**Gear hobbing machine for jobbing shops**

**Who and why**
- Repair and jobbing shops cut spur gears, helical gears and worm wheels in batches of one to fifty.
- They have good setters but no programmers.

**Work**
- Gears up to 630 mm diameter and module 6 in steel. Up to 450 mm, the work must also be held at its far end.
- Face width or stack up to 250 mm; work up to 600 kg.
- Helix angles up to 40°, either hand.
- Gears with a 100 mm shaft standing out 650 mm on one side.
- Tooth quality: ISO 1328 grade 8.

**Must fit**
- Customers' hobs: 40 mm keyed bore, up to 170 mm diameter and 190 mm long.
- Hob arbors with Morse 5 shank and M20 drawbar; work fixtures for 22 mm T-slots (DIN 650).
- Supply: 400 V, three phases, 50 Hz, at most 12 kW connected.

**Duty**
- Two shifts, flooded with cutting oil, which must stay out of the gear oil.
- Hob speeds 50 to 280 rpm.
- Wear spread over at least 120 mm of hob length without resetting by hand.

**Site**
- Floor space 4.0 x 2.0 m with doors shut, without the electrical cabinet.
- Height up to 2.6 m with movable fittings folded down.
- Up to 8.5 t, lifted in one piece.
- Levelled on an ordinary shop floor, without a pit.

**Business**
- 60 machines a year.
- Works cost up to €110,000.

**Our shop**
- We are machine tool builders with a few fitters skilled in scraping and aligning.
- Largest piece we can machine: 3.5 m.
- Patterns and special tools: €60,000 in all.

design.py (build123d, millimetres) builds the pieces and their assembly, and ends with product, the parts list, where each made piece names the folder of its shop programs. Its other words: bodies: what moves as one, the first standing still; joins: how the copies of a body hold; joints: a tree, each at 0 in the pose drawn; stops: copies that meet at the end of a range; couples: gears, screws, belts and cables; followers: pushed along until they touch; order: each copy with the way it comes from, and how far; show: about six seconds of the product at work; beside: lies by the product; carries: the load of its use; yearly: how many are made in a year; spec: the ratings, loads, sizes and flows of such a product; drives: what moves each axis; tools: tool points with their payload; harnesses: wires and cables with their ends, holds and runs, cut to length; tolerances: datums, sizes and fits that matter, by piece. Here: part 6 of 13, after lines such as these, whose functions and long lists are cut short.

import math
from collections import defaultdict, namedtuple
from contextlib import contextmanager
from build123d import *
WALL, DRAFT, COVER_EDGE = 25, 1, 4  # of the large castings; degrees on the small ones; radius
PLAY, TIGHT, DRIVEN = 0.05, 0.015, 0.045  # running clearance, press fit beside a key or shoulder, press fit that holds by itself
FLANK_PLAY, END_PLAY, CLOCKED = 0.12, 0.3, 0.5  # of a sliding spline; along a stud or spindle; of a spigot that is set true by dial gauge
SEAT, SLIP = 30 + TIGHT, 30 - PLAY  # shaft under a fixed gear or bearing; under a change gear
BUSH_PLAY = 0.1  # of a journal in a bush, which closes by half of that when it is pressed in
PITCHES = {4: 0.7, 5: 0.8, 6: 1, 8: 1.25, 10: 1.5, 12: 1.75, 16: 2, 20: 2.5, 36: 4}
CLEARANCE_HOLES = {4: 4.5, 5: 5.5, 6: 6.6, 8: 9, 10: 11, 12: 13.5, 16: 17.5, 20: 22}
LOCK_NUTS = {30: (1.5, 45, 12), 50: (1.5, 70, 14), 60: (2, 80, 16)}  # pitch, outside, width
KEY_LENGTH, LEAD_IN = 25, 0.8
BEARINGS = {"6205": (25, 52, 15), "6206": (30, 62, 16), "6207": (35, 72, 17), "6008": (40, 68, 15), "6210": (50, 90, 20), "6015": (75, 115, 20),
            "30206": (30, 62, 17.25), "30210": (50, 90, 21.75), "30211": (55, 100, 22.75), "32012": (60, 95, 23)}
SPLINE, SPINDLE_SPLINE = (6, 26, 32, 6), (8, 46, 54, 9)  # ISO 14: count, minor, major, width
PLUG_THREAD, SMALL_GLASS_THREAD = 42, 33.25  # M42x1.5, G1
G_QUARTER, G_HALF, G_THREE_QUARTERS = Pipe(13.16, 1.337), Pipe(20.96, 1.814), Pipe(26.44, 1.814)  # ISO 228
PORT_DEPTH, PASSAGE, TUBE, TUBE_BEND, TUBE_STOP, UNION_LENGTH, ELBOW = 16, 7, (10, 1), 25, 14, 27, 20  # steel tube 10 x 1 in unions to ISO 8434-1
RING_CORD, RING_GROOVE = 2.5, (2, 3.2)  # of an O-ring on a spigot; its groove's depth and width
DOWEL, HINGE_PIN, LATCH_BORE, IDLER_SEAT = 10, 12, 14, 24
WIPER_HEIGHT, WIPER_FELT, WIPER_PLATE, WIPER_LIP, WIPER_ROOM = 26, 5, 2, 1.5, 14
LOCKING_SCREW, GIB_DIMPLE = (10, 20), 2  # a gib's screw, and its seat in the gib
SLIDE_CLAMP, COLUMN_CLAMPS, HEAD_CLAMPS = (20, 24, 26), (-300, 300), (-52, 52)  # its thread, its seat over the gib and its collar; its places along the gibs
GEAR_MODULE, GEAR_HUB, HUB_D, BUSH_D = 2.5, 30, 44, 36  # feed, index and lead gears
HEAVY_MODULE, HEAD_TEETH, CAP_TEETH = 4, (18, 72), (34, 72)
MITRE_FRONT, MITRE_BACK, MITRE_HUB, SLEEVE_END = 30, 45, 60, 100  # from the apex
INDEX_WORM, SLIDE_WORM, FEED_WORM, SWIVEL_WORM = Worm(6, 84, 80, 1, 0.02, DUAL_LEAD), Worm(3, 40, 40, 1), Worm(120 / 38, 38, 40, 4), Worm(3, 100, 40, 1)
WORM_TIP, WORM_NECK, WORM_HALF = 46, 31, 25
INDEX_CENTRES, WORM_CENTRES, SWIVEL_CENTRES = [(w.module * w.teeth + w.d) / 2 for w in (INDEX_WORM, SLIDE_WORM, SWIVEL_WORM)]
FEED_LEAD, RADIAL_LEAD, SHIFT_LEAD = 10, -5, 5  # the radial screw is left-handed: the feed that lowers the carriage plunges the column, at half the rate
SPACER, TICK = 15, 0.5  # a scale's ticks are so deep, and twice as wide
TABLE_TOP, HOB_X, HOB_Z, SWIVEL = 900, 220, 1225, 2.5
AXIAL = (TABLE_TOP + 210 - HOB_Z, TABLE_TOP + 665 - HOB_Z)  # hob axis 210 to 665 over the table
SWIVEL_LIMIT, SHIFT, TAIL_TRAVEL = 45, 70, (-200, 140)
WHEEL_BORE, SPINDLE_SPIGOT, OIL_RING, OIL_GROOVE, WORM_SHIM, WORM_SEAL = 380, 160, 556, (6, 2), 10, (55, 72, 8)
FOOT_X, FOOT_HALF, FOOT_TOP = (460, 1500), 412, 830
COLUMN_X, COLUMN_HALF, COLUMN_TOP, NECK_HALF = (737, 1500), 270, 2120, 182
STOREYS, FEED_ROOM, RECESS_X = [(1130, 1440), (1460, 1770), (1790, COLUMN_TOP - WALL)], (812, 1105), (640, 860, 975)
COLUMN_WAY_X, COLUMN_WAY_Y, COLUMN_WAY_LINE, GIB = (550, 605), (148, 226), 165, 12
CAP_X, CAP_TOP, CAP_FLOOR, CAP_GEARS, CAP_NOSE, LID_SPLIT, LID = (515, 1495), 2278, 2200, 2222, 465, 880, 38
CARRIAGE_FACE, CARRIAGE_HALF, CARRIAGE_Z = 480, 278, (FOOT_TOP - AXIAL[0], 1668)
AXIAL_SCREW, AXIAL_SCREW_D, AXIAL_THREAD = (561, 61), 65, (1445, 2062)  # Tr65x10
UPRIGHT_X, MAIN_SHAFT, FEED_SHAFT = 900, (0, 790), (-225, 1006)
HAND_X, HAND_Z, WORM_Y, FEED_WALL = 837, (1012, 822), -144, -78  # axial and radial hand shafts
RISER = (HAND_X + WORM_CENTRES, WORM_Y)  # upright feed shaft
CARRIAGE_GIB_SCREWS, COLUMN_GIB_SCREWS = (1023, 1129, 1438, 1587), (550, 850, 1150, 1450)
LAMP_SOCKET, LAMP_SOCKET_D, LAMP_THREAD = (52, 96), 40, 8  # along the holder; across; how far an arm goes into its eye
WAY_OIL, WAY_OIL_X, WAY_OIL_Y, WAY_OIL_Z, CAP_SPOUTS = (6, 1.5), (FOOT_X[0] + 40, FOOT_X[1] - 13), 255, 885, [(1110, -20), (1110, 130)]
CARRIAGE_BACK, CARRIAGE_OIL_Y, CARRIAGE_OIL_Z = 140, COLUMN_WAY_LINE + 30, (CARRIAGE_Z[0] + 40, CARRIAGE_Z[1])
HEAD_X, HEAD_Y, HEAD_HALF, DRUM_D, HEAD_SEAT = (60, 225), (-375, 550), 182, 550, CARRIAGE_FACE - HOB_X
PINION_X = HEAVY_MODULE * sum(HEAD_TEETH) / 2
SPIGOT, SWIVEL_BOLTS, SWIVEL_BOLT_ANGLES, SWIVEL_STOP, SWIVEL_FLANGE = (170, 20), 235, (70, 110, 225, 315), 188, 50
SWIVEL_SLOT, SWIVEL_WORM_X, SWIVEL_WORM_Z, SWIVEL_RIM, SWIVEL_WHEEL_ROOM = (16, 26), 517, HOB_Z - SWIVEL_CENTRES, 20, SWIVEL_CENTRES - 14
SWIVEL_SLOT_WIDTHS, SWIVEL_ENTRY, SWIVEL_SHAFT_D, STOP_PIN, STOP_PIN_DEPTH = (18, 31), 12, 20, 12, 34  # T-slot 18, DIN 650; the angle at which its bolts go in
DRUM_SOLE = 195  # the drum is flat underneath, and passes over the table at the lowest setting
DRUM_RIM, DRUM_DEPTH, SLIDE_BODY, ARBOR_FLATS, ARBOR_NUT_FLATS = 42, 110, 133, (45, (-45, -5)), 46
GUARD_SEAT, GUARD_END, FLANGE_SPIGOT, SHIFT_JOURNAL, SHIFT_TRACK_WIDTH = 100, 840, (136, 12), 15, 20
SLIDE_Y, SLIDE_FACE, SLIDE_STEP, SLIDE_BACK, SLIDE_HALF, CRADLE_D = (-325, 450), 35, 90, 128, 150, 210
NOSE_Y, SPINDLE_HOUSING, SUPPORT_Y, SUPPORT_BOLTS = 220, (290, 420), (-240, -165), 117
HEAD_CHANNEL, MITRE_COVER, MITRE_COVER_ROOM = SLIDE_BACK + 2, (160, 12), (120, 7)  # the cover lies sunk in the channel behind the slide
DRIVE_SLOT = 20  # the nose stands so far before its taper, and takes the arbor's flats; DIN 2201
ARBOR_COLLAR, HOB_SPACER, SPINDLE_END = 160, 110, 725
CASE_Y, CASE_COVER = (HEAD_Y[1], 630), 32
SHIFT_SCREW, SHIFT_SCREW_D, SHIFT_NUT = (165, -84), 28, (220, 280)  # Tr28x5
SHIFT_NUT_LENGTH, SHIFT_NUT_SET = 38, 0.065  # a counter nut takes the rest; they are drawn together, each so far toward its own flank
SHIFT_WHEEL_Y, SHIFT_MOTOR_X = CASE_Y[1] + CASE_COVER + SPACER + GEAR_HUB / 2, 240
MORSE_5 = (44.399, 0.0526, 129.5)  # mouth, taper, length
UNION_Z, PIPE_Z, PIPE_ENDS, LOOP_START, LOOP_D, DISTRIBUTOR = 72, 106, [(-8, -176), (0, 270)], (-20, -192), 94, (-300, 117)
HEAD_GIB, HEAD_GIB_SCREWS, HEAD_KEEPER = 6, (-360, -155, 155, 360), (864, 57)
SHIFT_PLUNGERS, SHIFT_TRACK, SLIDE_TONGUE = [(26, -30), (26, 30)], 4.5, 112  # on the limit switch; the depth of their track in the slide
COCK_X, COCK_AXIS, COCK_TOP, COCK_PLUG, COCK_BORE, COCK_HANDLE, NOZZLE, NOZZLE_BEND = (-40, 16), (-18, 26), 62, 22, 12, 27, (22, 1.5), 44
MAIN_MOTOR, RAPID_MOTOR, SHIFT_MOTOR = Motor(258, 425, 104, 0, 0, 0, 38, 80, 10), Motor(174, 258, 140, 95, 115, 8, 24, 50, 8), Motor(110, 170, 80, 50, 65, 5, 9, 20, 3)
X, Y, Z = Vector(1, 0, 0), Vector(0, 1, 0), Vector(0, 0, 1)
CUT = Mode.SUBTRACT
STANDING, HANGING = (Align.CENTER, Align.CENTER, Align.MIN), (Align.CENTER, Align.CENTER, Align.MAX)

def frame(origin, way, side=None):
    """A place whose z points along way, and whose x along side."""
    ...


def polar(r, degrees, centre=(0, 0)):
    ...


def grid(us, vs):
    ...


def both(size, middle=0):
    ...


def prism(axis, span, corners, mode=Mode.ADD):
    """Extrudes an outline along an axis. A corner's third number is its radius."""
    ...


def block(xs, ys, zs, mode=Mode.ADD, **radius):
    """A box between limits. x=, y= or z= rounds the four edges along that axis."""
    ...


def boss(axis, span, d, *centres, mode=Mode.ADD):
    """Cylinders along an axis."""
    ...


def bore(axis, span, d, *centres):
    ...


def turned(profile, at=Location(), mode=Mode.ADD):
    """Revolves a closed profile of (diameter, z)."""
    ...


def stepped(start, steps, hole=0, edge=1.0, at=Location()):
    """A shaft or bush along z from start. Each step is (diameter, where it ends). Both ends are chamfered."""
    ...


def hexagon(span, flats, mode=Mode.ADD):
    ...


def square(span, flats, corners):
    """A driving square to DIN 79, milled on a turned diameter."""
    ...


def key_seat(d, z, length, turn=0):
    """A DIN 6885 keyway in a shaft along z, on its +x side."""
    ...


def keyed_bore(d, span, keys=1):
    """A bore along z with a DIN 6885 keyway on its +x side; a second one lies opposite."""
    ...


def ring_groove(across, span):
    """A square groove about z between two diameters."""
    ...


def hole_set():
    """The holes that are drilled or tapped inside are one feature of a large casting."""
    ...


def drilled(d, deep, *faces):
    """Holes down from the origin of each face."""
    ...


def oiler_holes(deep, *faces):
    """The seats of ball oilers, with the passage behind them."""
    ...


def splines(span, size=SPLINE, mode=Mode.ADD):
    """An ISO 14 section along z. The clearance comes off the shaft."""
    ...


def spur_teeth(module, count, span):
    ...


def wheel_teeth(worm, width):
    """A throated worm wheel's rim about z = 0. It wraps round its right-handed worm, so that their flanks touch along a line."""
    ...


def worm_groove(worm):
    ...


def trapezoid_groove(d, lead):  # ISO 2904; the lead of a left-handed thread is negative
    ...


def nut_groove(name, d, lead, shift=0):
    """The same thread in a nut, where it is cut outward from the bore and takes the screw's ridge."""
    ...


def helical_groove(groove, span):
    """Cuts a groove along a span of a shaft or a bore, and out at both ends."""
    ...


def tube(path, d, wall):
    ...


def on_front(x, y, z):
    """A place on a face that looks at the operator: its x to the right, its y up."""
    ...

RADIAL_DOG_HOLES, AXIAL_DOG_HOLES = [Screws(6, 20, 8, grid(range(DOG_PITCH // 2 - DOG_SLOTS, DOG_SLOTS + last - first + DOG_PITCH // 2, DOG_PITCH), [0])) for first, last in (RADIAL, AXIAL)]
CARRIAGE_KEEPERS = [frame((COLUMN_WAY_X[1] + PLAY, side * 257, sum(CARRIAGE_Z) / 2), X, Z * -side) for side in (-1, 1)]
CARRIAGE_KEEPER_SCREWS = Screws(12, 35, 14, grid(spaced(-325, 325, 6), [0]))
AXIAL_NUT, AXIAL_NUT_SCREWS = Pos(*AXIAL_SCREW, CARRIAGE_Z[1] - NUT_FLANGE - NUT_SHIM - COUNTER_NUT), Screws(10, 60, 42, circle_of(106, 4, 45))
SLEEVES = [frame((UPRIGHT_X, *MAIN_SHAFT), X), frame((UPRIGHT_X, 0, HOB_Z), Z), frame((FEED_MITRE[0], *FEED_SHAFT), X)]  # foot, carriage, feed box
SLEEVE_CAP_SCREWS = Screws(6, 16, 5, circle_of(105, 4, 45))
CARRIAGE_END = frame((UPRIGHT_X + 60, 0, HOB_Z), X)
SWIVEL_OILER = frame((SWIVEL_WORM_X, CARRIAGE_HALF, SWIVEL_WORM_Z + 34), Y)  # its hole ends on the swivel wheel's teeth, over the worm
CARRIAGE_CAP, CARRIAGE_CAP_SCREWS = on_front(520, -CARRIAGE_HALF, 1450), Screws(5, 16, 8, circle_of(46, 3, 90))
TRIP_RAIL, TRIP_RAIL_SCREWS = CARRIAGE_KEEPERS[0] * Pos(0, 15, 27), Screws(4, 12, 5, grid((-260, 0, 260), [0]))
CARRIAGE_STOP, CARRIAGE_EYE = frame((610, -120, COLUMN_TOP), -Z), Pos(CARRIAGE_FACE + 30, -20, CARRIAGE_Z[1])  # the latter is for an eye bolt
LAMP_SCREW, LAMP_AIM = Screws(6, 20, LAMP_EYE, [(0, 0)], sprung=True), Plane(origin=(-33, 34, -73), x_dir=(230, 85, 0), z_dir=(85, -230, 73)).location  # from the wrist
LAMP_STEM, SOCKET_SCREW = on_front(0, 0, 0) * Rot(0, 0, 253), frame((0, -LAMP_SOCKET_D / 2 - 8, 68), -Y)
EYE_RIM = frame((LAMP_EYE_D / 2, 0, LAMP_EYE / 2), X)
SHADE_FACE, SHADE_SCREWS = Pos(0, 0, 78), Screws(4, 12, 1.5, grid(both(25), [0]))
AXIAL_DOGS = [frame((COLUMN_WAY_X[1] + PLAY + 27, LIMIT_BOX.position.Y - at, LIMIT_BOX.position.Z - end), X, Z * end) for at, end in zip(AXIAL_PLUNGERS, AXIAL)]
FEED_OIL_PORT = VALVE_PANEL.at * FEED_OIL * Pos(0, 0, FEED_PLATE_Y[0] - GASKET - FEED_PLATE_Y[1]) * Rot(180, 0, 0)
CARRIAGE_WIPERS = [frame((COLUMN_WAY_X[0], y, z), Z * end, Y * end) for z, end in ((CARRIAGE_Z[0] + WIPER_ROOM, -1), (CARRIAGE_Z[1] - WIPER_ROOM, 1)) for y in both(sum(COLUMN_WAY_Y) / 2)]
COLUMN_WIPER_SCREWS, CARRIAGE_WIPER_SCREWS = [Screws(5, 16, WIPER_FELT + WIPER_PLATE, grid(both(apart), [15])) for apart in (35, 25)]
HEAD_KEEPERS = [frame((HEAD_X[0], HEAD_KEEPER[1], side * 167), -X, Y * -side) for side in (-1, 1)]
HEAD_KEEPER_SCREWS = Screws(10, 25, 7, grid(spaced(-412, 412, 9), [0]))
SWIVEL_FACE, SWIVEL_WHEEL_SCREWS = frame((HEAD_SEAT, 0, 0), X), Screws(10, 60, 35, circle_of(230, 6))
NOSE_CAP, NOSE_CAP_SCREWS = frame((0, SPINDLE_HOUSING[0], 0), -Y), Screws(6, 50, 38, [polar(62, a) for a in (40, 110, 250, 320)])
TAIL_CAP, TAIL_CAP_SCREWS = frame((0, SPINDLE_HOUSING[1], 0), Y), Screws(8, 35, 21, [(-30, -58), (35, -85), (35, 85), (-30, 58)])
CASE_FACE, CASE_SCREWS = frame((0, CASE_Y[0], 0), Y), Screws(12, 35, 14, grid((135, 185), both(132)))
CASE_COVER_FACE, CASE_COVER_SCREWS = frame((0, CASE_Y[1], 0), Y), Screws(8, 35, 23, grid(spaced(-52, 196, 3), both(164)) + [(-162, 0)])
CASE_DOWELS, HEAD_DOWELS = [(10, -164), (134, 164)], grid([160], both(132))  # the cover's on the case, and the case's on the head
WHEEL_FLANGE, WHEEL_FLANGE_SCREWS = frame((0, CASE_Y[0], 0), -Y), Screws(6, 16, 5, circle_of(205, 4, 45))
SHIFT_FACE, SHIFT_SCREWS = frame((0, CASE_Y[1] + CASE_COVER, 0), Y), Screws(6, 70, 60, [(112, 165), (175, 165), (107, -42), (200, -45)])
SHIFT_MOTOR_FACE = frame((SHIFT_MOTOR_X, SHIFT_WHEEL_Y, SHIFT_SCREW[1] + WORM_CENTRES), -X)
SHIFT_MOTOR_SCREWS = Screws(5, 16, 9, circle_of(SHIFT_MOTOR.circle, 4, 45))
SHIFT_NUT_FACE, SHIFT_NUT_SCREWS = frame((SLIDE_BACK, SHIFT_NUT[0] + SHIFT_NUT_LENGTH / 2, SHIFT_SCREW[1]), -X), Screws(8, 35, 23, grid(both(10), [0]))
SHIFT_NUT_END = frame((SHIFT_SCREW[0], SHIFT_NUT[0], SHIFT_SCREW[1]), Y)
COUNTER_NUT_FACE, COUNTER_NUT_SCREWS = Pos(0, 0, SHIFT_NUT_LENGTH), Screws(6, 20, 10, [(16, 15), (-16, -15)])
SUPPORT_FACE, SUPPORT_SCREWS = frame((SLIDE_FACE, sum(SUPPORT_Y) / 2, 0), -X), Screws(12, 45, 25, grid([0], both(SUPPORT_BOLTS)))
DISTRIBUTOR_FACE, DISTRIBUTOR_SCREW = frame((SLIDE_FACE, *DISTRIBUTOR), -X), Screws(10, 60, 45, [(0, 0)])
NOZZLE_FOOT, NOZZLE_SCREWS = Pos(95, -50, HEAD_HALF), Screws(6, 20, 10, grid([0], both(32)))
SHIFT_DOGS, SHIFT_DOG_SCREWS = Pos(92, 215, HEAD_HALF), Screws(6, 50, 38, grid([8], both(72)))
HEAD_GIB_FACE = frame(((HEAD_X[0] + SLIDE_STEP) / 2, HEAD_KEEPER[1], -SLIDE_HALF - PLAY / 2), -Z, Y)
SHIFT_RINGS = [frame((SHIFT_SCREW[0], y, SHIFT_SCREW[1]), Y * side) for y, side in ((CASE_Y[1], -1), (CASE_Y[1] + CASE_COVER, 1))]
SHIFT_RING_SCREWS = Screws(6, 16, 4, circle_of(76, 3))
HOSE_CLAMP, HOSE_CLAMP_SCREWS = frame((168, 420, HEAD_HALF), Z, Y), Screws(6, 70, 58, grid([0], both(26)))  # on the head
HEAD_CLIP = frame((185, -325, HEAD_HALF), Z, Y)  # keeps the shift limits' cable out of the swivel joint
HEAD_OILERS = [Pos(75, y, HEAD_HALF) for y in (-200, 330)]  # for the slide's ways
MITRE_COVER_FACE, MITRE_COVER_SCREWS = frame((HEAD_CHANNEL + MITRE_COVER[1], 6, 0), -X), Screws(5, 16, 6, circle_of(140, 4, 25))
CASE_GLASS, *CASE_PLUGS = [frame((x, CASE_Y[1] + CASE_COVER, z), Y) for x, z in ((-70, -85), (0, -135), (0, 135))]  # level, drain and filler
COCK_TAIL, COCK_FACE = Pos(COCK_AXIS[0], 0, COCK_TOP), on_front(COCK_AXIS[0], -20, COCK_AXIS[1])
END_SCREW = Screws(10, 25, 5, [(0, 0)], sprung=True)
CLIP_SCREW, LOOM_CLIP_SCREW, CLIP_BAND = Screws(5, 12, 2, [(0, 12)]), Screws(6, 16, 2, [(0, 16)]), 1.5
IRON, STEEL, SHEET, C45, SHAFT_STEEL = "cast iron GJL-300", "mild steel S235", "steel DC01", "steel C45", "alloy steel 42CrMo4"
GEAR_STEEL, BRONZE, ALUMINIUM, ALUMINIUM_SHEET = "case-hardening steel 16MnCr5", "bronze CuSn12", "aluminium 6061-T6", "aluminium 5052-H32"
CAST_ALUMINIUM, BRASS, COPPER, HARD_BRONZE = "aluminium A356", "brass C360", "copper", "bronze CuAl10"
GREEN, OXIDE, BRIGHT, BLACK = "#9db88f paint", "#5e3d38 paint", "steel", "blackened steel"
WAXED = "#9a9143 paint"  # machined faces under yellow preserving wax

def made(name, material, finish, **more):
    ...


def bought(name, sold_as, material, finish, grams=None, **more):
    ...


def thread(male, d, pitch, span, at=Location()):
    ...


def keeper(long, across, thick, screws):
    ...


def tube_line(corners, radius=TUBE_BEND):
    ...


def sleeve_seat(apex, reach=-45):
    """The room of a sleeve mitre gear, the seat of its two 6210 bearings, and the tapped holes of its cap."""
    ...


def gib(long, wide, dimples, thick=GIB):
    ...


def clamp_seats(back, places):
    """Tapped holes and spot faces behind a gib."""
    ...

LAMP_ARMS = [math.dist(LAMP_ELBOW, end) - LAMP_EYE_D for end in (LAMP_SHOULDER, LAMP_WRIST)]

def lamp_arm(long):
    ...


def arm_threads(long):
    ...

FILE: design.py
@made("Lamp upper arm", STEEL, "zinc steel", threads=arm_threads(LAMP_ARMS[0]))
def make_lamp_upper_arm():
    with BuildPart() as arm:
        lamp_arm(LAMP_ARMS[0])
    return arm.part


@made("Lamp lower arm", STEEL, "zinc steel", threads=arm_threads(LAMP_ARMS[1]))
def make_lamp_lower_arm():
    with BuildPart() as arm:
        lamp_arm(LAMP_ARMS[1])
    return arm.part


@made("Lamp holder", ALUMINIUM, "aluminium")
def make_lamp_holder():
    stem = LAMP_AIM.inverse() * LAMP_STEM * EYE_RIM * FLIP
    with BuildPart() as holder:
        stepped(0, [(68, SHADE_FACE.position.Z)], edge=2)
        bore("z", LAMP_SOCKET, LAMP_SOCKET_D)
        bore("z", (14, LAMP_SOCKET[0]), LAMP_SOCKET_D - 6)
        bore("y", (0, 34), 10, (0, 26))
        drilled(12, 11, stem)  # spot face
        drilled(8, 28, stem)
        drilled(6, 18, SOCKET_SCREW * Pos(0, 0, 7))
        SHADE_SCREWS.tap(SHADE_FACE)
    return holder.part


def shade_line():
    """The shade's inside, from the hole in its floor to its rim."""
    floor = SHADE_SCREWS.grip
    with BuildLine() as inside:
        neck = FilletPolyline((LAMP_SOCKET_D / 2 + 0.25, floor), (31, floor), (31, 10), radius=2)
        flare = JernArc(neck @ 1, neck % 1, 20, -30)
        TangentArc(flare @ 1, (72.5, 162), tangent=flare % 1)
    return inside.wire()


@made("Lamp shade", ALUMINIUM_SHEET, "#d8d6c8 paint", inside="#8a6a48 paint")
def make_lamp_shade():
    section = Face(shade_line().offset_2d(SHADE_SCREWS.grip, side=Side.RIGHT, closed=True))
    with BuildPart() as shade:
        revolve(Plane.XZ * section, Axis.Z)
        bore("z", (0, SHADE_SCREWS.grip), CLEARANCE_HOLES[4], *SHADE_SCREWS.points)
    return shade.part


# ---------------------------------------------------------------- Carriage
@made("Carriage", IRON, GREEN, threads=[thread(False, 16, PITCHES[16], (0, -28), CARRIAGE_EYE)])
def make_carriage():
    face, (way, lip), axis = CARRIAGE_FACE, COLUMN_WAY_X, frame((CARRIAGE_FACE, 0, HOB_Z), X)
    neck, deep = SWIVEL_SLOT
    ring = lambda r0, r1, z0, z1: turned([(2 * r0, z0), (2 * r1, z0), (2 * r1, z1), (2 * r0, z1)], axis, CUT)
    with BuildPart() as carriage:
        prism("z", CARRIAGE_Z, [(face, -CARRIAGE_HALF, 6), (lip + PLAY, -CARRIAGE_HALF), (lip + PLAY, CARRIAGE_HALF), (face, CARRIAGE_HALF, 6)])
        prism("y", both(CARRIAGE_HALF), [(face, CARRIAGE_Z[0]), (lip + 1, CARRIAGE_Z[0]), (lip + 1, CARRIAGE_Z[1]), (face, CARRIAGE_Z[1], 14)], Mode.INTERSECT)
        block((way, lip + 1), (-COLUMN_WAY_Y[1] - GIB - PLAY, COLUMN_WAY_Y[1]), CARRIAGE_Z, CUT)
        # Its back
        block((way, RECESS_X[0] - 6), both(CARRIAGE_BACK), CARRIAGE_Z)
        block((way - 20, RECESS_X[0]), (-115, -20), (HOB_Z + 90, CARRIAGE_Z[1] - 30), CUT, x=15)
        block((way - 1, CARRIAGE_END.position.X), both(60), both(60, HOB_Z), x=10)
        boss("z", (HOB_Z, HOB_Z + SLEEVE_END), 118, (UPRIGHT_X, 0))
        boss("x", (face - SPIGOT[1], face), SPIGOT[0] - PLAY, (0, HOB_Z))
        sleeve_seat(SLEEVES[1], 0)
        bore("x", (UPRIGHT_X - MITRE_HUB, CARRIAGE_END.position.X), 88, (0, HOB_Z))
        bore("x", (face - SPIGOT[1], UPRIGHT_X), 54, (0, HOB_Z))  # the bath reaches the head through this, and through both bearings
        ring(SPIGOT[0] / 2 - RING_GROOVE[0], SPIGOT[0] / 2, *both(RING_GROOVE[1] / 2, -SPIGOT[1] / 2))
        for start in (face - SPIGOT[1], UPRIGHT_X - MITRE_HUB - 16):
            bore("x", (start, start + 16), 62, (0, HOB_Z))
        bore("z", (HOB_Z - 60, HOB_Z), 40, (UPRIGHT_X, 0))
        ring(SPIGOT[0] / 2 + 2, SWIVEL_WHEEL_ROOM, 0, SWIVEL_WORM_X - face + SWIVEL_RIM / 2 + 3)
        for wide, span in zip(SWIVEL_SLOT_WIDTHS, ((0, neck), (neck, deep))):  # T-slot
            ring(*both(wide / 2, SWIVEL_BOLTS), *span)
        bore("x", (face, face + deep), 40, polar(SWIVEL_BOLTS, SWIVEL_ENTRY, (0, HOB_Z)))  # the bolts go in here
        with BuildSketch(Plane(axis)):
            SlotArc(Edge.make_three_point_arc(*[polar(SWIVEL_STOP, 90 + turn) for turn in (-SWIVEL_LIMIT, 0, SWIVEL_LIMIT)]), STOP_PIN + 0.1)
        extrude(amount=18, mode=CUT)
        block((SWIVEL_WORM_X - 26, RECESS_X[0]), (-WORM_HALF - 14.1, WORM_HALF + 40.1), (SWIVEL_WORM_Z - 33, SWIVEL_WORM_Z + 25), CUT)
        bore("y", (-80, CARRIAGE_HALF), SWIVEL_SHAFT_D, (SWIVEL_WORM_X, SWIVEL_WORM_Z))
        bore("z", (AXIAL_THREAD[0] - AXIAL[1] - 5, CARRIAGE_Z[1]), 68, AXIAL_SCREW)
        bore("z", (AXIAL_NUT.position.Z - 80, CARRIAGE_Z[1]), 85, AXIAL_SCREW)
        bore("z", (AXIAL_NUT.position.Z, CARRIAGE_Z[1]), 132, AXIAL_SCREW)
        bore("y", (-CARRIAGE_HALF, -COLUMN_WAY_Y[1] - GIB), LOCKING_SCREW[0], *grid([(way + lip) / 2], CARRIAGE_GIB_SCREWS))
        for y in both(CARRIAGE_OIL_Y):  # oil grooves, open at the top
            block((way - WAY_OIL[1], way), both(WAY_OIL[0] / 2, y), CARRIAGE_OIL_Z, CUT)
        block((face, face + TICK), both(TICK), (HOB_Z + DRUM_D / 2, HOB_Z + DRUM_D / 2 + 14), CUT)  # the swivel's index mark
        for wiper in CARRIAGE_WIPERS:
            with Locations(wiper * Pos(0, WIPER_HEIGHT / 2)):
                Box(COLUMN_WAY_Y[1] - COLUMN_WAY_Y[0] + 8, WIPER_HEIGHT + 8, WIPER_ROOM, align=STANDING, mode=CUT)
        CARRIAGE_WIPER_SCREWS.tap(*CARRIAGE_WIPERS)
        drilled(16, 32, CARRIAGE_EYE)
        oiler_holes(CARRIAGE_HALF - WORM_HALF, SWIVEL_OILER)
        AXIAL_NUT_SCREWS.tap(AXIAL_NUT)
        SLEEVE_CAP_SCREWS.tap(CARRIAGE_END)
        CARRIAGE_CAP_SCREWS.tap(CARRIAGE_CAP)
        CARRIAGE_KEEPER_SCREWS.tap(*CARRIAGE_KEEPERS)
    return carriage.part


@made("Oil collar", STEEL, BLACK)
def make_oil_collar():  # the cap's oil runs down the upright shaft; this keeps a bath of it for the mitres of carriage and head, and the rest goes on to the foot's
    return plain_ring(40 + DRIVEN, 35, 46)


@made("Carriage gib", IRON, BRIGHT)
def make_carriage_gib():
    with BuildPart() as strip:
        gib(CARRIAGE_Z[1] - CARRIAGE_Z[0], COLUMN_WAY_X[1] - COLUMN_WAY_X[0] - 0.2, [z - sum(CARRIAGE_Z) / 2 for z in CARRIAGE_GIB_SCREWS])
    return strip.part


@made("Carriage keeper", C45, WAXED)
def make_carriage_keeper():
    with BuildPart() as strip:
        keeper(CARRIAGE_Z[1] - CARRIAGE_Z[0], (-71, 21), 27, CARRIAGE_KEEPER_SCREWS)
        TRIP_RAIL_SCREWS.tap(CARRIAGE_KEEPERS[0].inverse() * TRIP_RAIL)
        AXIAL_DOG_HOLES.tap(*[CARRIAGE_KEEPERS[0].inverse() * face for face in AXIAL_DOGS])
    return strip.part


@made("Trip rail", STEEL, WAXED)
def make_trip_rail():
    with BuildPart() as rail:
        block(both((CARRIAGE_Z[1] - CARRIAGE_Z[0]) / 2), both(6), (0, 12))
        TRIP_RAIL_SCREWS.clear()
    return rail.part


@made("Carriage cap", C45, "#55524e paint")
def make_carriage_cap():
    with BuildPart() as cap:
        stepped(0, [(66, 20)], edge=3)
        CARRIAGE_CAP_SCREWS.clear(over=12)
    return cap.part


@bought("Transport timber", "sawn timber 55 x 115, 780 long", "pine", "#5a3a2a paint", 2500, prop=True)
def make_transport_timber():
    with BuildPart() as timber:
        block((0, 55), both(390), (0, CARRIAGE_Z[0] - FOOT_TOP - 1))
    return timber.part


# ---------------------------------------------------------------- Hob head
SWIVEL_TICKS = {14: range(-SWIVEL_LIMIT, SWIVEL_LIMIT + 1, 5), 8: [degree for degree in range(*both(SWIVEL_LIMIT)) if degree % 5]}  # by their length


@made("Swivel head", IRON, GREEN)
def make_swivel_head():
    channel, flange = HEAD_CHANNEL, HEAD_SEAT - SWIVEL_FLANGE
    with BuildPart() as head:
        prism("y", HEAD_Y, [(HEAD_X[0], -HEAD_HALF), (HEAD_X[1], -HEAD_HALF, 18), (HEAD_X[1], HEAD_HALF, 18), (HEAD_X[0], HEAD_HALF)])
        turned([(0, -DRUM_DEPTH), (DRUM_D - 24, -DRUM_DEPTH), (DRUM_D - 8, 8 - DRUM_DEPTH), (DRUM_D - 8, -DRUM_RIM), (DRUM_D, -DRUM_RIM), (DRUM_D, 0), (0, 0)], SWIVEL_FACE)
        with BuildSketch(Plane.YZ.offset(flange)):
            for angle in SWIVEL_BOLT_ANGLES[:2]:
                with Locations(polar(SWIVEL_BOLTS + 30, angle)):
                    SlotCenterToCenter(60, 48, rotation=angle)
        extrude(amount=-70, mode=CUT)
        block((HEAD_X[0], HEAD_SEAT), both(DRUM_D / 2), (-DRUM_D, -DRUM_SOLE), CUT)
        for y, z in [polar(SWIVEL_BOLTS, angle) for angle in SWIVEL_BOLT_ANGLES[2:]]:  # a spanner swings on the lower nuts from below
            prism("x", (flange - 42, flange), [(y - 65, -DRUM_SOLE), (y + 65, -DRUM_SOLE), (y + 30, z + 30, 20), (y - 30, z + 30, 20)], CUT)
        with BuildSketch(Plane.YZ.offset(HEAD_SEAT)):  # for the bolts' square necks
            for angle in SWIVEL_BOLT_ANGLES:
                with Locations(polar(SWIVEL_BOLTS, angle)):
                    SlotCenterToCenter(18, 17.3, rotation=angle)
        extrude(amount=-10, mode=CUT)
        bore("x", (flange, HEAD_SEAT), 17, *[polar(SWIVEL_BOLTS, angle) for angle in SWIVEL_BOLT_ANGLES])
        block((HEAD_X[0], SLIDE_STEP), HEAD_Y, (-SLIDE_HALF - PLAY / 2 - HEAD_GIB, SLIDE_HALF + PLAY / 2), CUT)
        block((SLIDE_STEP, channel), HEAD_Y, both(SLIDE_TONGUE + 2), CUT)
        bore("y", (HEAD_Y[0], HEAD_Y[0] + 25), 14, (158, 42), (190, 18), (180, -26))
        for span in ((HEAD_Y[0] + 30, -DRUM_D / 2), (DRUM_D / 2 + 10, HEAD_Y[1] - 40)):
            block((channel + 18, HEAD_X[1]), span, (52, HEAD_HALF - 22), CUT, x=15)
        block((channel, HEAD_SEAT - 25), (-235, -110), both(96), CUT, x=20)
        bore("x", (HEAD_SEAT - SPIGOT[1] - 1, HEAD_SEAT), SPIGOT[0])
        block((channel, PINION_X + 46), (-47, MITRE_HUB), both(47), CUT, x=10)
        drilled(*MITRE_COVER, MITRE_COVER_FACE * FLIP)
        MITRE_COVER_SCREWS.tap(MITRE_COVER_FACE)
        bore("x", (PINION_X, HEAD_SEAT), 90)
        bore("y", (MITRE_HUB, HEAD_Y[1]), 62, (PINION_X, 0))
        block((channel, SHIFT_SCREW[0] + 26), (SHIFT_NUT[0] - SHIFT, SHIFT_NUT[1] + SHIFT), both(25, SHIFT_SCREW[1]), CUT)
        bore("y", (SHIFT_NUT[1], HEAD_Y[1]), 40, SHIFT_SCREW)
        bore("x", (HEAD_SEAT - STOP_PIN_DEPTH, HEAD_SEAT), STOP_PIN, (0, SWIVEL_STOP))
        with hole_set():
            SWIVEL_WHEEL_SCREWS.tap(SWIVEL_FACE)
            HEAD_KEEPER_SCREWS.tap(*HEAD_KEEPERS)
            CASE_SCREWS.tap(CASE_FACE)
            drilled(DOWEL, 24, *[CASE_FACE * Pos(*at) for at in HEAD_DOWELS])
            NOZZLE_SCREWS.tap(NOZZLE_FOOT)
            SHIFT_DOG_SCREWS.tap(SHIFT_DOGS)
            drilled(9, HEAD_HALF - SLIDE_TONGUE, *[SHIFT_DOGS * Pos(*at) for at in SHIFT_PLUNGERS])
            drilled(LOCKING_SCREW[0], HEAD_HALF - SLIDE_HALF, *[HEAD_GIB_FACE * Pos(along, 0) * FLIP for along in HEAD_GIB_SCREWS])
            clamp_seats(HEAD_GIB_FACE * Pos(0, 0, HEAD_GIB), HEAD_CLAMPS)
            HOSE_CLAMP_SCREWS.tap(HOSE_CLAMP)
            CLIP_SCREW.tap(HEAD_CLIP)
            oiler_holes(HEAD_HALF - SLIDE_HALF, *HEAD_OILERS)
        for long, degrees in SWIVEL_TICKS.items():
            with Locations(*[SWIVEL_FACE * Rot(0, 0, 90 + degree) * Pos(DRUM_D / 2, 0) for degree in degrees]):
                Box(2 * TICK, 2 * TICK, long, align=HANGING, mode=CUT)
    return head.part


@made("Mitre cover", C45, BLACK)
def make_mitre_cover():  # shuts the head's mitre box, which shares the carriage's oil bath; bedded on sealing compound
    with BuildPart() as lid:
        stepped(0, [(MITRE_COVER[0] - 1, MITRE_COVER[1])])
        bore("z", (0, MITRE_COVER_ROOM[1]), MITRE_COVER_ROOM[0])
        MITRE_COVER_SCREWS.clear()
    return lid.part


@made("Swivel wheel", HARD_BRONZE, "bronze")
def make_swivel_wheel():
    reach = CARRIAGE_FACE - SWIVEL_WORM_X
    with BuildPart() as wheel:
        wheel_teeth(SWIVEL_WORM, SWIVEL_RIM)
        boss("z", (reach, 0), 270)
        bore("z", (reach, SWIVEL_RIM), SPIGOT[0] + 20)
        SWIVEL_WHEEL_SCREWS.clear(Pos(0, 0, reach))
    return wheel.part


@made("Swivel worm", GEAR_STEEL, BRIGHT)
def make_swivel_worm():
    with BuildPart() as worm:
        stepped(-WORM_HALF - 14, [(WORM_NECK, -WORM_HALF), (WORM_TIP, WORM_HALF), (WORM_NECK, WORM_HALF + 40)], SWIVEL_SHAFT_D)
        bore("x", both(20), 6, (0, WORM_HALF + 18))
        helical_groove(worm_groove(SWIVEL_WORM), both(WORM_HALF))
    return worm.part


@made("Swivel worm shaft", C45, BLACK)
def make_swivel_worm_shaft():
    with BuildPart() as shaft:
        stepped(-75, [(SWIVEL_SHAFT_D - PLAY, CARRIAGE_HALF + 5)])
        square((CARRIAGE_HALF, CARRIAGE_HALF + 30), 14, 17)
        bore("x", both(20), 6, (0, WORM_HALF + 18))
    return shaft.part


@made("Head keeper", C45, WAXED)
def make_head_keeper():
    with BuildPart() as strip:
        keeper(HEAD_KEEPER[0], (-32, 15), 18, HEAD_KEEPER_SCREWS)
    return strip.part


@made("Head gib", IRON, BRIGHT)
def make_head_gib():
    with BuildPart() as strip:
        gib(HEAD_KEEPER[0], SLIDE_STEP - HEAD_X[0] - 0.2, HEAD_GIB_SCREWS, HEAD_GIB)
    return strip.part


SPINDLE_BEARINGS = (SPINDLE_HOUSING[0] + BEARINGS["32012"][2], SPINDLE_HOUSING[1] - BEARINGS["32012"][2])  # the backs of their cups
SHIFT_RAMPS = [(SHIFT_DOGS.position.Y + side * (SHIFT_PLUNGERS[1][1] + SHIFT - back), SLIDE_TONGUE - deep) for side, back, deep in ((-1, 2, 0), (-1, 10, SHIFT_TRACK), (1, 10, SHIFT_TRACK), (1, 2, 0))]
SPINDLE_NUT, SPINDLE_SPLINES = (SPINDLE_HOUSING[1] - NOSE_Y, SPINDLE_HOUSING[1] + LOCK_NUTS[60][2] - NOSE_Y), (SLIDE_Y[1] + 1 - NOSE_Y, SPINDLE_END - NOSE_Y)
SPINDLE_BLOCK = [(-56, 62, 6), (-14, 108, 20), (SLIDE_FACE, SLIDE_BODY), (HEAD_X[0] - 1, SLIDE_BODY)]  # the upper half of its outline


@made("Hob slide", IRON, WAXED)
def make_hob_slide():
    half = [(SLIDE_FACE, SLIDE_BODY), (HEAD_X[0] + PLAY, SLIDE_BODY), (HEAD_X[0] + PLAY, SLIDE_HALF), (SLIDE_STEP, SLIDE_HALF), (SLIDE_STEP, SLIDE_TONGUE), (SLIDE_BACK, SLIDE_TONGUE)]
    with BuildPart() as slide:
        prism("y", SLIDE_Y, half + [(x, -z) for x, z in half[::-1]])
        bore("y", (SLIDE_Y[0], SPINDLE_HOUSING[0]), CRADLE_D)
        prism("y", SPINDLE_HOUSING, SPINDLE_BLOCK + [(x, -z, *r) for x, z, *r in SPINDLE_BLOCK[::-1]])
        block((0, HEAD_X[0] + PLAY), (SPINDLE_HOUSING[1], SLIDE_Y[1]), both(SLIDE_HALF), CUT)  # for the tail cap
        bore("y", SPINDLE_HOUSING, 84)
        for span in zip(SPINDLE_HOUSING, SPINDLE_BEARINGS):
            bore("y", span, BEARINGS["32012"][1])
        DISTRIBUTOR_SCREW.tap(DISTRIBUTOR_FACE)
        NOSE_CAP_SCREWS.tap(NOSE_CAP)
        TAIL_CAP_SCREWS.tap(TAIL_CAP)
        SUPPORT_SCREWS.tap(*[Pos(0, step * 80) * SUPPORT_FACE for step in range(3)])
        SHIFT_NUT_SCREWS.clear(SHIFT_NUT_FACE, over=70)
        prism("x", (SLIDE_BACK - SHIFT_TRACK_WIDTH, SLIDE_BACK), SHIFT_RAMPS, CUT)  # its ends lift the limit switch's plungers
    return slide.part


def morse_taper(mode):
    """Morse taper 5, DIN 228, from its gauge plane z = 0 toward +z."""
    mouth, taper, long = MORSE_5
    start, end = (0, long + 6) if mode == CUT else (-5, long)
    turned([(0, start), (mouth - taper * start, start), (mouth - taper * end, end), (0, end)], mode=mode)

@made("Hob spindle", GEAR_STEEL, BRIGHT, threads=[thread(True, 60, 2, SPINDLE_NUT)])
def make_hob_spindle():
    along = lambda y: y - NOSE_Y
    with BuildPart() as spindle:
        stepped(-DRIVE_SLOT, [(75, along(SPINDLE_HOUSING[0])), (60 + TIGHT, SPINDLE_NUT[0] - 5), (57, SPINDLE_NUT[0]), (60, SPINDLE_NUT[1]), (WORM_SEAL[0], SPINDLE_SPLINES[0])], edge=0.5)
        splines(SPINDLE_SPLINES, SPINDLE_SPLINE)
        block(both(40), both(ARBOR_FLATS[0] / 2), (-DRIVE_SLOT, 0), CUT)
        bore("z", (-DRIVE_SLOT, 0), ARBOR_FLATS[0] + 2)
        morse_taper(CUT)
        bore("z", (0, along(SPINDLE_END)), 22)
    return spindle.part


@made("Nose cap", C45, WAXED)
def make_nose_cap():
    with BuildPart() as cap:
        stepped(0, [(150, 46)], 76, 2)
        bore("z", (0, 2), 96)
        bore("z", (36, 46), 95)  # for the seal
        block((-75, -56), both(75), (0, 46), CUT)
        block(both(30), (UNION_Z, 75), (0, 46), CUT)
        bore("y", (UNION_Z - 12, UNION_Z), 10, (0, SPINDLE_HOUSING[0] - PIPE_ENDS[1][1]))
        bore("y", (0, UNION_Z), 4, (0, SPINDLE_HOUSING[0] - PIPE_ENDS[1][1]))
        NOSE_CAP_SCREWS.clear()
    return cap.part


@made("Tail cap", STEEL, WAXED)
def make_tail_cap():  # covers the spindle's nut and carries the rear seal
    thick = SLIDE_Y[1] - SPINDLE_HOUSING[1]
    with BuildPart() as cap:
        prism("z", (0, thick), SPINDLE_BLOCK + [(x, -y, *r) for x, y, *r in SPINDLE_BLOCK[::-1]])
        bore("z", (0, thick), WORM_SEAL[1])
        bore("z", (0, LOCK_NUTS[60][2] + 3), LOCK_NUTS[60][1] + 6)
        TAIL_CAP_SCREWS.clear()
    return cap.part


ARBOR_END = ARBOR_COLLAR - 5 * HOB_SPACER - NOSE_Y


@made("Hob arbor", GEAR_STEEL, BRIGHT, threads=[thread(True, 30, 1.5, (ARBOR_END, ARBOR_END - 26)), thread(False, 20, 2.5, (MORSE_5[2], MORSE_5[2] - 45))])
def make_hob_arbor():  # for hobs of 40 mm bore, DIN 138
    with BuildPart() as arbor:
        stepped(ARBOR_END - 26, [(30, ARBOR_END), (27.5, ARBOR_END + 4), (40 - TIGHT, ARBOR_COLLAR - NOSE_Y), (66, -5)])
        morse_taper(Mode.ADD)
        for side in (-1, 1):
            block(both(33), (side * (ARBOR_FLATS[0] - FLANK_PLAY) / 2, side * 33), ARBOR_FLATS[1], CUT)
        key_seat(40, -NOSE_Y, 220)
        bore("z", (MORSE_5[2] - 45, MORSE_5[2]), 20)
    return arbor.part


@made("Hob spacer", C45, WAXED)
def make_hob_spacer():
    with BuildPart() as spacer:
        stepped(0, [(52 - BUSH_PLAY, HOB_SPACER)], edge=0.5)
        keyed_bore(40, (0, HOB_SPACER))
    return spacer.part


@made("Arbor nut", C45, BRIGHT, threads=[thread(False, 30, 1.5, (0, 22))])
def make_arbor_nut():
    with BuildPart() as nut:
        stepped(0, [(51, 22)], 30, 2)
        block(both(ARBOR_NUT_FLATS / 2), both(26), (0, 22), Mode.INTERSECT)
    return nut.part


DRAWBAR = SPINDLE_END - NOSE_Y - MORSE_5[2] + 35


@made("Drawbar", SHAFT_STEEL, BLACK, threads=[thread(True, 20, 2.5, (-DRAWBAR, 50 - DRAWBAR))])
def make_drawbar():
    with BuildPart() as bar:
        stepped(-DRAWBAR, [(20, 0), (40, 6)])
        square((6, 26), 24, 31)
    return bar.part


@made("Arbor support", IRON, WAXED)
def make_arbor_support():
    ear, neck, back = SLIDE_FACE - SUPPORT_SCREWS.grip, 86, 95
    half = [(-50, 52, 4), (-32, UNION_Z, 4), (ear, UNION_Z, 11), (ear, SLIDE_BODY), (SLIDE_FACE, SLIDE_BODY), (SLIDE_FACE, neck, 11), (50, neck)]
    with BuildPart() as support:
        boss("y", SUPPORT_Y, CRADLE_D - PLAY)
        block((50, back), SUPPORT_Y, both(neck), Mode.INTERSECT)
        prism("y", SUPPORT_Y, half + [(x, -z, *r) for x, z, *r in half[::-1]])
        bore("y", SUPPORT_Y, 66)
        for union in (PIPE_ENDS[0], LOOP_START):
            bore("z", (UNION_Z - 12, UNION_Z), 10, union)
            bore("z", (0, UNION_Z), 4, union)
        SUPPORT_SCREWS.clear(SUPPORT_FACE)
    return support.part


@made("Support bush", BRONZE, "bronze")
def make_support_bush():
    with BuildPart() as bush:
        stepped(-10, [(80, 0), (66 + DRIVEN + TIGHT, SUPPORT_Y[1] - SUPPORT_Y[0])], 52)
        inlet, outlet = [y - SUPPORT_Y[0] for _, y in (LOOP_START, PIPE_ENDS[0])]
        ring_groove((62, 68), (inlet - 3, outlet + 3))  # joins the support's two drillings, so that the oil goes on to the spindle
        drilled(2, 8, on_front(0, -32, inlet))  # the bush's own share
    return bush.part


def case_outline(inset=0):
    half = [(inset - 172, 175 - inset, 120 - inset), (HEAD_X[1] - inset / 1.5, 175 - inset, 30 - inset)]
    return half + [(x, -z, r) for x, z, r in half[::-1]]


@made("Hob gear case", IRON, "#3b3338 paint")
def make_hob_gear_case():
    floor = CASE_Y[0] + CASE_SCREWS.grip
    with BuildPart() as case:
        prism("y", CASE_Y, case_outline())
        boss("y", CASE_Y, 108, (PINION_X, 0))
        prism("y", (floor, CASE_Y[1]), case_outline(20), CUT)
        bore("y", (floor, CASE_Y[1]), 86, (PINION_X, 0))
        bore("y", CASE_Y, FLANGE_SPIGOT[0])
        bore("y", CASE_Y, BEARINGS["6206"][1], (PINION_X, 0))
        drilled(DOWEL, CASE_SCREWS.grip, *[CASE_FACE * Pos(*at, CASE_SCREWS.grip) for at in HEAD_DOWELS])
        bore("y", CASE_Y, 40, SHIFT_SCREW)
        CASE_SCREWS.clear(CASE_FACE)
        CASE_COVER_SCREWS.tap(CASE_COVER_FACE)
        drilled(DOWEL, 24, *[CASE_COVER_FACE * Pos(*at) for at in CASE_DOWELS])
        WHEEL_FLANGE_SCREWS.tap(WHEEL_FLANGE)
    return case.part


@made("Hob gear cover", IRON, "#3b3338 paint")
def make_hob_gear_cover():
    span = (CASE_Y[1], CASE_Y[1] + CASE_COVER)
    with BuildPart() as lid:
        prism("y", span, case_outline())
        boss("y", span, 108, (PINION_X, 0))
        bore("y", (span[0], span[0] + BEARINGS["6015"][2]), BEARINGS["6015"][1])
        bore("y", span, GUARD_SEAT)
        bore("y", span, 62, SHIFT_SCREW)
        CASE_COVER_SCREWS.clear(CASE_COVER_FACE)
        SHIFT_SCREWS.tap(SHIFT_FACE)
        SHIFT_RING_SCREWS.tap(*SHIFT_RINGS)
        bore("y", (span[0], span[0] + BEARINGS["6205"][2]), BEARINGS["6205"][1], (PINION_X, 0))
        bore("y", (span[0], span[0] + BEARINGS["6205"][2] + 2), 44, (PINION_X, 0))
        drilled(DOWEL, CASE_COVER, *[CASE_COVER_FACE * Pos(*at, CASE_COVER) for at in CASE_DOWELS])
        drilled(G_HALF.d, CASE_COVER, *CASE_PLUGS)
        drilled(SMALL_GLASS_THREAD, CASE_COVER, CASE_GLASS)
    return lid.part


@made("Bearing ring", STEEL, BLACK)
def make_bearing_ring():  # takes the shift screw's thrust
    with BuildPart() as ring:
        boss("z", (0, SHIFT_RING_SCREWS.grip), 90)
        bore("z", (0, SHIFT_RING_SCREWS.grip), 54)
        SHIFT_RING_SCREWS.clear()
    return ring.part


@made("Wheel flange", C45, WAXED)
def make_wheel_flange():
    (spigot, deep), (_, seat, wide) = FLANGE_SPIGOT, BEARINGS["6015"]
    with BuildPart() as flange:
        stepped(-deep, [(spigot - PLAY, 0), (230, 12), (180, 26)], 64, 2)
        bore("z", (-deep, wide - deep), seat)
        bore("z", (-deep, wide), 95)  # for the seal
        WHEEL_FLANGE_SCREWS.clear()
    return flange.part


@made("Spindle guard", C45, BLACK)
def make_spindle_guard():  # a socket spanner reaches the drawbar through the plug in its end
    long = GUARD_END - CASE_Y[1] - CASE_COVER
    with BuildPart() as cup:
        stepped(-10, [(GUARD_SEAT + 2 * DRIVEN, 0), (106, long)], PLUG_THREAD)
        bore("z", (-10, long - 13), 94)
    return cup.part


@made("Hob wheel", GEAR_STEEL, BRIGHT)
def make_hob_wheel():
    between, wide = CASE_Y[1] - CASE_Y[0], BEARINGS["6015"][2]
    with BuildPart() as wheel:
        spur_teeth(HEAVY_MODULE, HEAD_TEETH[1], (SPACER + 3, SPACER + 2 * GEAR_HUB - 3))
        stepped(1 - wide, [(75 + TIGHT, FLANGE_SPIGOT[1]), (86, between), (75 + TIGHT, between + wide)])
        splines((-wide, between + wide), SPINDLE_SPLINE, CUT)
    return wheel.part


SHIFT_THREAD = (SHIFT_NUT[0] - SHIFT + 3, SHIFT_NUT[1] + SHIFT)
SHIFT_KEYWAY = (0, SHIFT_MOTOR.shaft / 2 + 1.4), both(SHIFT_MOTOR.key / 2), [SHIFT_SCREW[0] - SHIFT_MOTOR_X + along for along in (0, SHIFT_MOTOR.reach)]


@made("Shift screw", SHAFT_STEEL, BRIGHT)
def make_shift_screw():
    with BuildPart() as screw:
        stepped(SHIFT_THREAD[0], [(SHIFT_SCREW_D, SHIFT_THREAD[1]), (21.5, SHIFT_THREAD[1] + 10), (SHIFT_SCREW_D, CASE_Y[1] - 12), (38, CASE_Y[1]), (SEAT, top := SHIFT_WHEEL_Y + GEAR_HUB / 2 - 0.5)])
        END_SCREW.tap(Pos(0, 0, top))
        key_seat(30, SHIFT_WHEEL_Y, KEY_LENGTH)
        helical_groove(trapezoid_groove(SHIFT_SCREW_D, SHIFT_LEAD), SHIFT_THREAD)
    return screw.part


@made("Shift nut", BRONZE, "bronze")
def make_shift_nut():
    groove, span = nut_groove("Shift", SHIFT_SCREW_D, SHIFT_LEAD, SHIFT_NUT_SET), (0, SHIFT_NUT_LENGTH)
    with BuildPart() as nut:
        shift_nut_blank(span, groove.d)
        SHIFT_NUT_SCREWS.tap(SHIFT_NUT_END.inverse() * SHIFT_NUT_FACE)
        COUNTER_NUT_SCREWS.tap(COUNTER_NUT_FACE)
        helical_groove(groove, span)
    return nut.part


@made("Shift counter nut", BRONZE, "bronze")
def make_shift_counter_nut():  # bears on the screw's other flank, so that the hob cannot float along its axis; its face is fitted, and refaced for wear
    groove, span = nut_groove("Shift counter", SHIFT_SCREW_D, SHIFT_LEAD, -SHIFT_NUT_SET), (SHIFT_NUT_LENGTH, SHIFT_NUT[1] - SHIFT_NUT[0])
    with BuildPart() as nut:
        shift_nut_blank(span, groove.d, clear=1)
        COUNTER_NUT_SCREWS.clear(COUNTER_NUT_FACE, over=span[1] - span[0])
        helical_groove(groove, span)
    return nut.part


def shift_nut_blank(span, hole, clear=0):
    """It lies on the slide's back, or stands so far clear of it."""
    block((SLIDE_BACK - SHIFT_SCREW[0] + clear, 24), both(23), span)
    bore("z", span, hole)


@made("Shift worm", GEAR_STEEL, BRIGHT)
def make_shift_worm():
    end = SHIFT_SCREW[0] - SHIFT_MOTOR_X
    with BuildPart() as worm:
        stepped(end + 4, [(WORM_NECK, -WORM_HALF), (WORM_TIP, WORM_HALF), (WORM_NECK, 44.9), (SHIFT_JOURNAL - PLAY, 70)])
        bore("z", (end, end + SHIFT_MOTOR.reach + 2), SHIFT_MOTOR.shaft)
        block(*SHIFT_KEYWAY, CUT)
        helical_groove(worm_groove(SLIDE_WORM), both(WORM_HALF))
    return worm.part


@made("Shift housing", IRON, GREEN)
def make_shift_housing():
    (x, z), face = SHIFT_SCREW, CASE_Y[1] + CASE_COVER
    worm, wall = (SHIFT_WHEEL_Y, z + WORM_CENTRES), SHIFT_MOTOR_X - SHIFT_MOTOR_SCREWS.grip
    with BuildPart() as housing:
        block((x - 70, SHIFT_MOTOR_X), (face, face + 72), (z - 90, z + 138), y=12)
        prism("y", (face, face + 64), [(x - 66, z - 73, 11), (wall, z - 73, 11), (wall, z + 120, 11), (x - 45, z + 120, 11), (x - 45, z + 56), (x - 66, z + 56, 11)], CUT)
        bore("x", (x - 70, x), SHIFT_JOURNAL, worm)
        bore("x", (x, SHIFT_MOTOR_X), SHIFT_MOTOR.spigot, worm)
        SHIFT_SCREWS.clear(SHIFT_FACE, over=12)
        SHIFT_MOTOR_SCREWS.clear(SHIFT_MOTOR_FACE)
    return housing.part


@made("Coolant cock", BRASS, "#6d6a5c paint")
def make_coolant_cock():
    x, z = COCK_AXIS
    with BuildPart() as cock:
        block(COCK_X, both(42), (0, NOZZLE_SCREWS.grip), z=6)
        block(COCK_X, both(20), (0, COCK_TOP), z=4)
        drilled(G_THREE_QUARTERS.d, PORT_DEPTH + 2, COCK_TAIL)
        drilled(COCK_BORE, COCK_TOP - z, COCK_TAIL)
        drilled(COCK_PLUG, 40, COCK_FACE)
        bore("x", (COCK_X[0], x), COCK_BORE, (0, z))
        bore("x", (COCK_X[0], NOZZLE_RUN[0].X), NOZZLE[0] + 0.1, (0, z))
        NOZZLE_SCREWS.clear()
    return cock.part


@made("Cock plug", BRASS, "brass", threads=[thread(True, 12, PITCHES[12], (-43, -56))])
def make_cock_plug():  # a quarter turn shuts it
    with BuildPart() as plug:
        stepped(-56, [(12, -43), (9.5, -40.1), (COCK_PLUG - 2 * TIGHT, 0), (28, 4), (20, COCK_HANDLE + 9)])
        bore("y", (-COCK_BORE / 2 - 0.5, COCK_PLUG), COCK_BORE, (0, -20))
        bore("x", (-COCK_PLUG, 0), COCK_BORE - 1, (0, -20))
        bore("y", both(10), DOWEL, (0, COCK_HANDLE))
    return plug.part


NOZZLE_RUN = [Vector(COCK_X[0] + 8, 0, COCK_AXIS[1]), Vector(-125, 0, COCK_AXIS[1]), Vector(-125, 0, -34)]
OIL_PIPE, OIL_PIPE_BEND = (6, 1), 15
FEED_SPOUT, MITRE_JET = [(FEED_OIL_PORT.position.X, -160), (HAND_X + 22, -215), (HAND_X + 17, WORM_Y)], (1.5, 80)  # its corners; a hole so far along its first leg
OIL_RUNS = {
    "Oil pipe": [(*PIPE_ENDS[0], UNION_Z + 4), (*PIPE_ENDS[0], PIPE_Z), (-30, -90, PIPE_Z - 9), (-30, 170, PIPE_Z - 9), (*PIPE_ENDS[1], PIPE_Z), (*PIPE_ENDS[1], UNION_Z + 4)],
    "Gear spout": [(*CAP_SPOUTS[0], COLUMN_TOP + WALL + 4), (*CAP_SPOUTS[0], CAP_TOP - 10), (RISER[0] + 20, RISER[1] + 60, CAP_TOP - 10)],
    "Screw spout": [(*CAP_SPOUTS[1], COLUMN_TOP + WALL + 4), (*CAP_SPOUTS[1], CAP_FLOOR + 10), (AXIAL_SCREW[0] + 41, AXIAL_SCREW[1] + 5, CAP_FLOOR + 10)],
    "Feed spout": [FEED_OIL_PORT.position + Y * 4] + [(x, y, FEED_OIL_PORT.position.Z) for x, y in FEED_SPOUT] + [(*FEED_SPOUT[-1], HAND_Z[0] + 53)],
}


@made("Coolant nozzle", COPPER, "#55524e paint")
def make_coolant_nozzle():
    with BuildPart() as pipe:
        tube(tube_line(NOZZLE_RUN, NOZZLE_BEND), *NOZZLE)
    return pipe.part


@bought("Nozzle fan", "flat fan nozzle 76 wide, to solder on a tube of 22", "brass", "#55524e paint", 90)
def make_nozzle_fan():
    d, wall = NOZZLE
    with BuildPart() as fan:
        boss("z", (0, 8), d + 2 * wall)
        for more, mode in ((wall, Mode.ADD), (-wall, CUT)):
            with BuildSketch() as round_end:
                Circle(d / 2 + more)
            with BuildSketch(Plane.XY.offset(-46)) as flat_end:
                Ellipse(3 + more / 2, 37 + more / 2)
            loft([round_end.sketch, flat_end.sketch], mode=mode)
        bore("z", (0, 8), d + 0.1)
    return fan.part


@made("Oil pipe", COPPER, "copper")
def make_oil_pipe():
    with BuildPart() as pipe:
        tube(tube_line(OIL_RUNS["Oil pipe"], OIL_PIPE_BEND), *OIL_PIPE)
    return pipe.part


@made("Gear spout", COPPER, "copper")
def make_gear_spout():  # in the cap
    with BuildPart() as pipe:
        tube(tube_line(OIL_RUNS["Gear spout"], OIL_PIPE_BEND), *OIL_PIPE)
    return pipe.part


@made("Feed spout", COPPER, "copper")
def make_feed_spout():  # drips on the feed mitres, and ends over the axial worm
    with BuildPart() as pipe:
        tube(tube_line(OIL_RUNS["Feed spout"], OIL_PIPE_BEND), *OIL_PIPE)
        drilled(MITRE_JET[0], OIL_PIPE[0], Pos(OIL_RUNS["Feed spout"][0] + Y * MITRE_JET[1]))
    return pipe.part


@made("Screw spout", COPPER, "copper")
def make_screw_spout():  # the oil runs through the thrust bearings and down the screw
    with BuildPart() as pipe:
        tube(tube_line(OIL_RUNS["Screw spout"], OIL_PIPE_BEND), *OIL_PIPE)
    return pipe.part


def oil_loop_line():
    (x, y), bend, low = LOOP_START, 12, UNION_Z + 27
    (end, high), loop = DISTRIBUTOR, y - bend - 10
    with BuildLine() as path:
        leg = FilletPolyline((x, y, UNION_Z + 4), (x, y, low), (x, loop, low), radius=bend)
        leg = TangentArc(leg @ 1, (x + 5, loop, low + LOOP_D), tangent=-Y)
        leg = Line(leg @ 1, leg @ 1 + Y * 10)
        leg = TangentArc(leg @ 1, (x + 10, loop + 10, low), tangent=Y)
        FilletPolyline(leg @ 1, (x + 10, loop - 17, low), (x + 10, loop - 55, high), (x + 10, end + 12, high), radius=30)
    return path.wire()


@made("Oil loop", COPPER, "copper")
def make_oil_loop():
    path = oil_loop_line()
    with BuildPart() as pipe:
        tube(path, *OIL_PIPE)
    return pipe.part


@bought("Pipe union", "compression union 6 mm x M10x1", "brass", "brass", 14, threads=[thread(True, 10, 1, (0, -8))])
def make_pipe_union():
    with BuildPart() as union:
        boss("z", (-8, 0), 10)
        hexagon((0, 14), 14)
        bore("z", (4, 14), 6)
        bore("z", (-8, 4), 4)
    return union.part
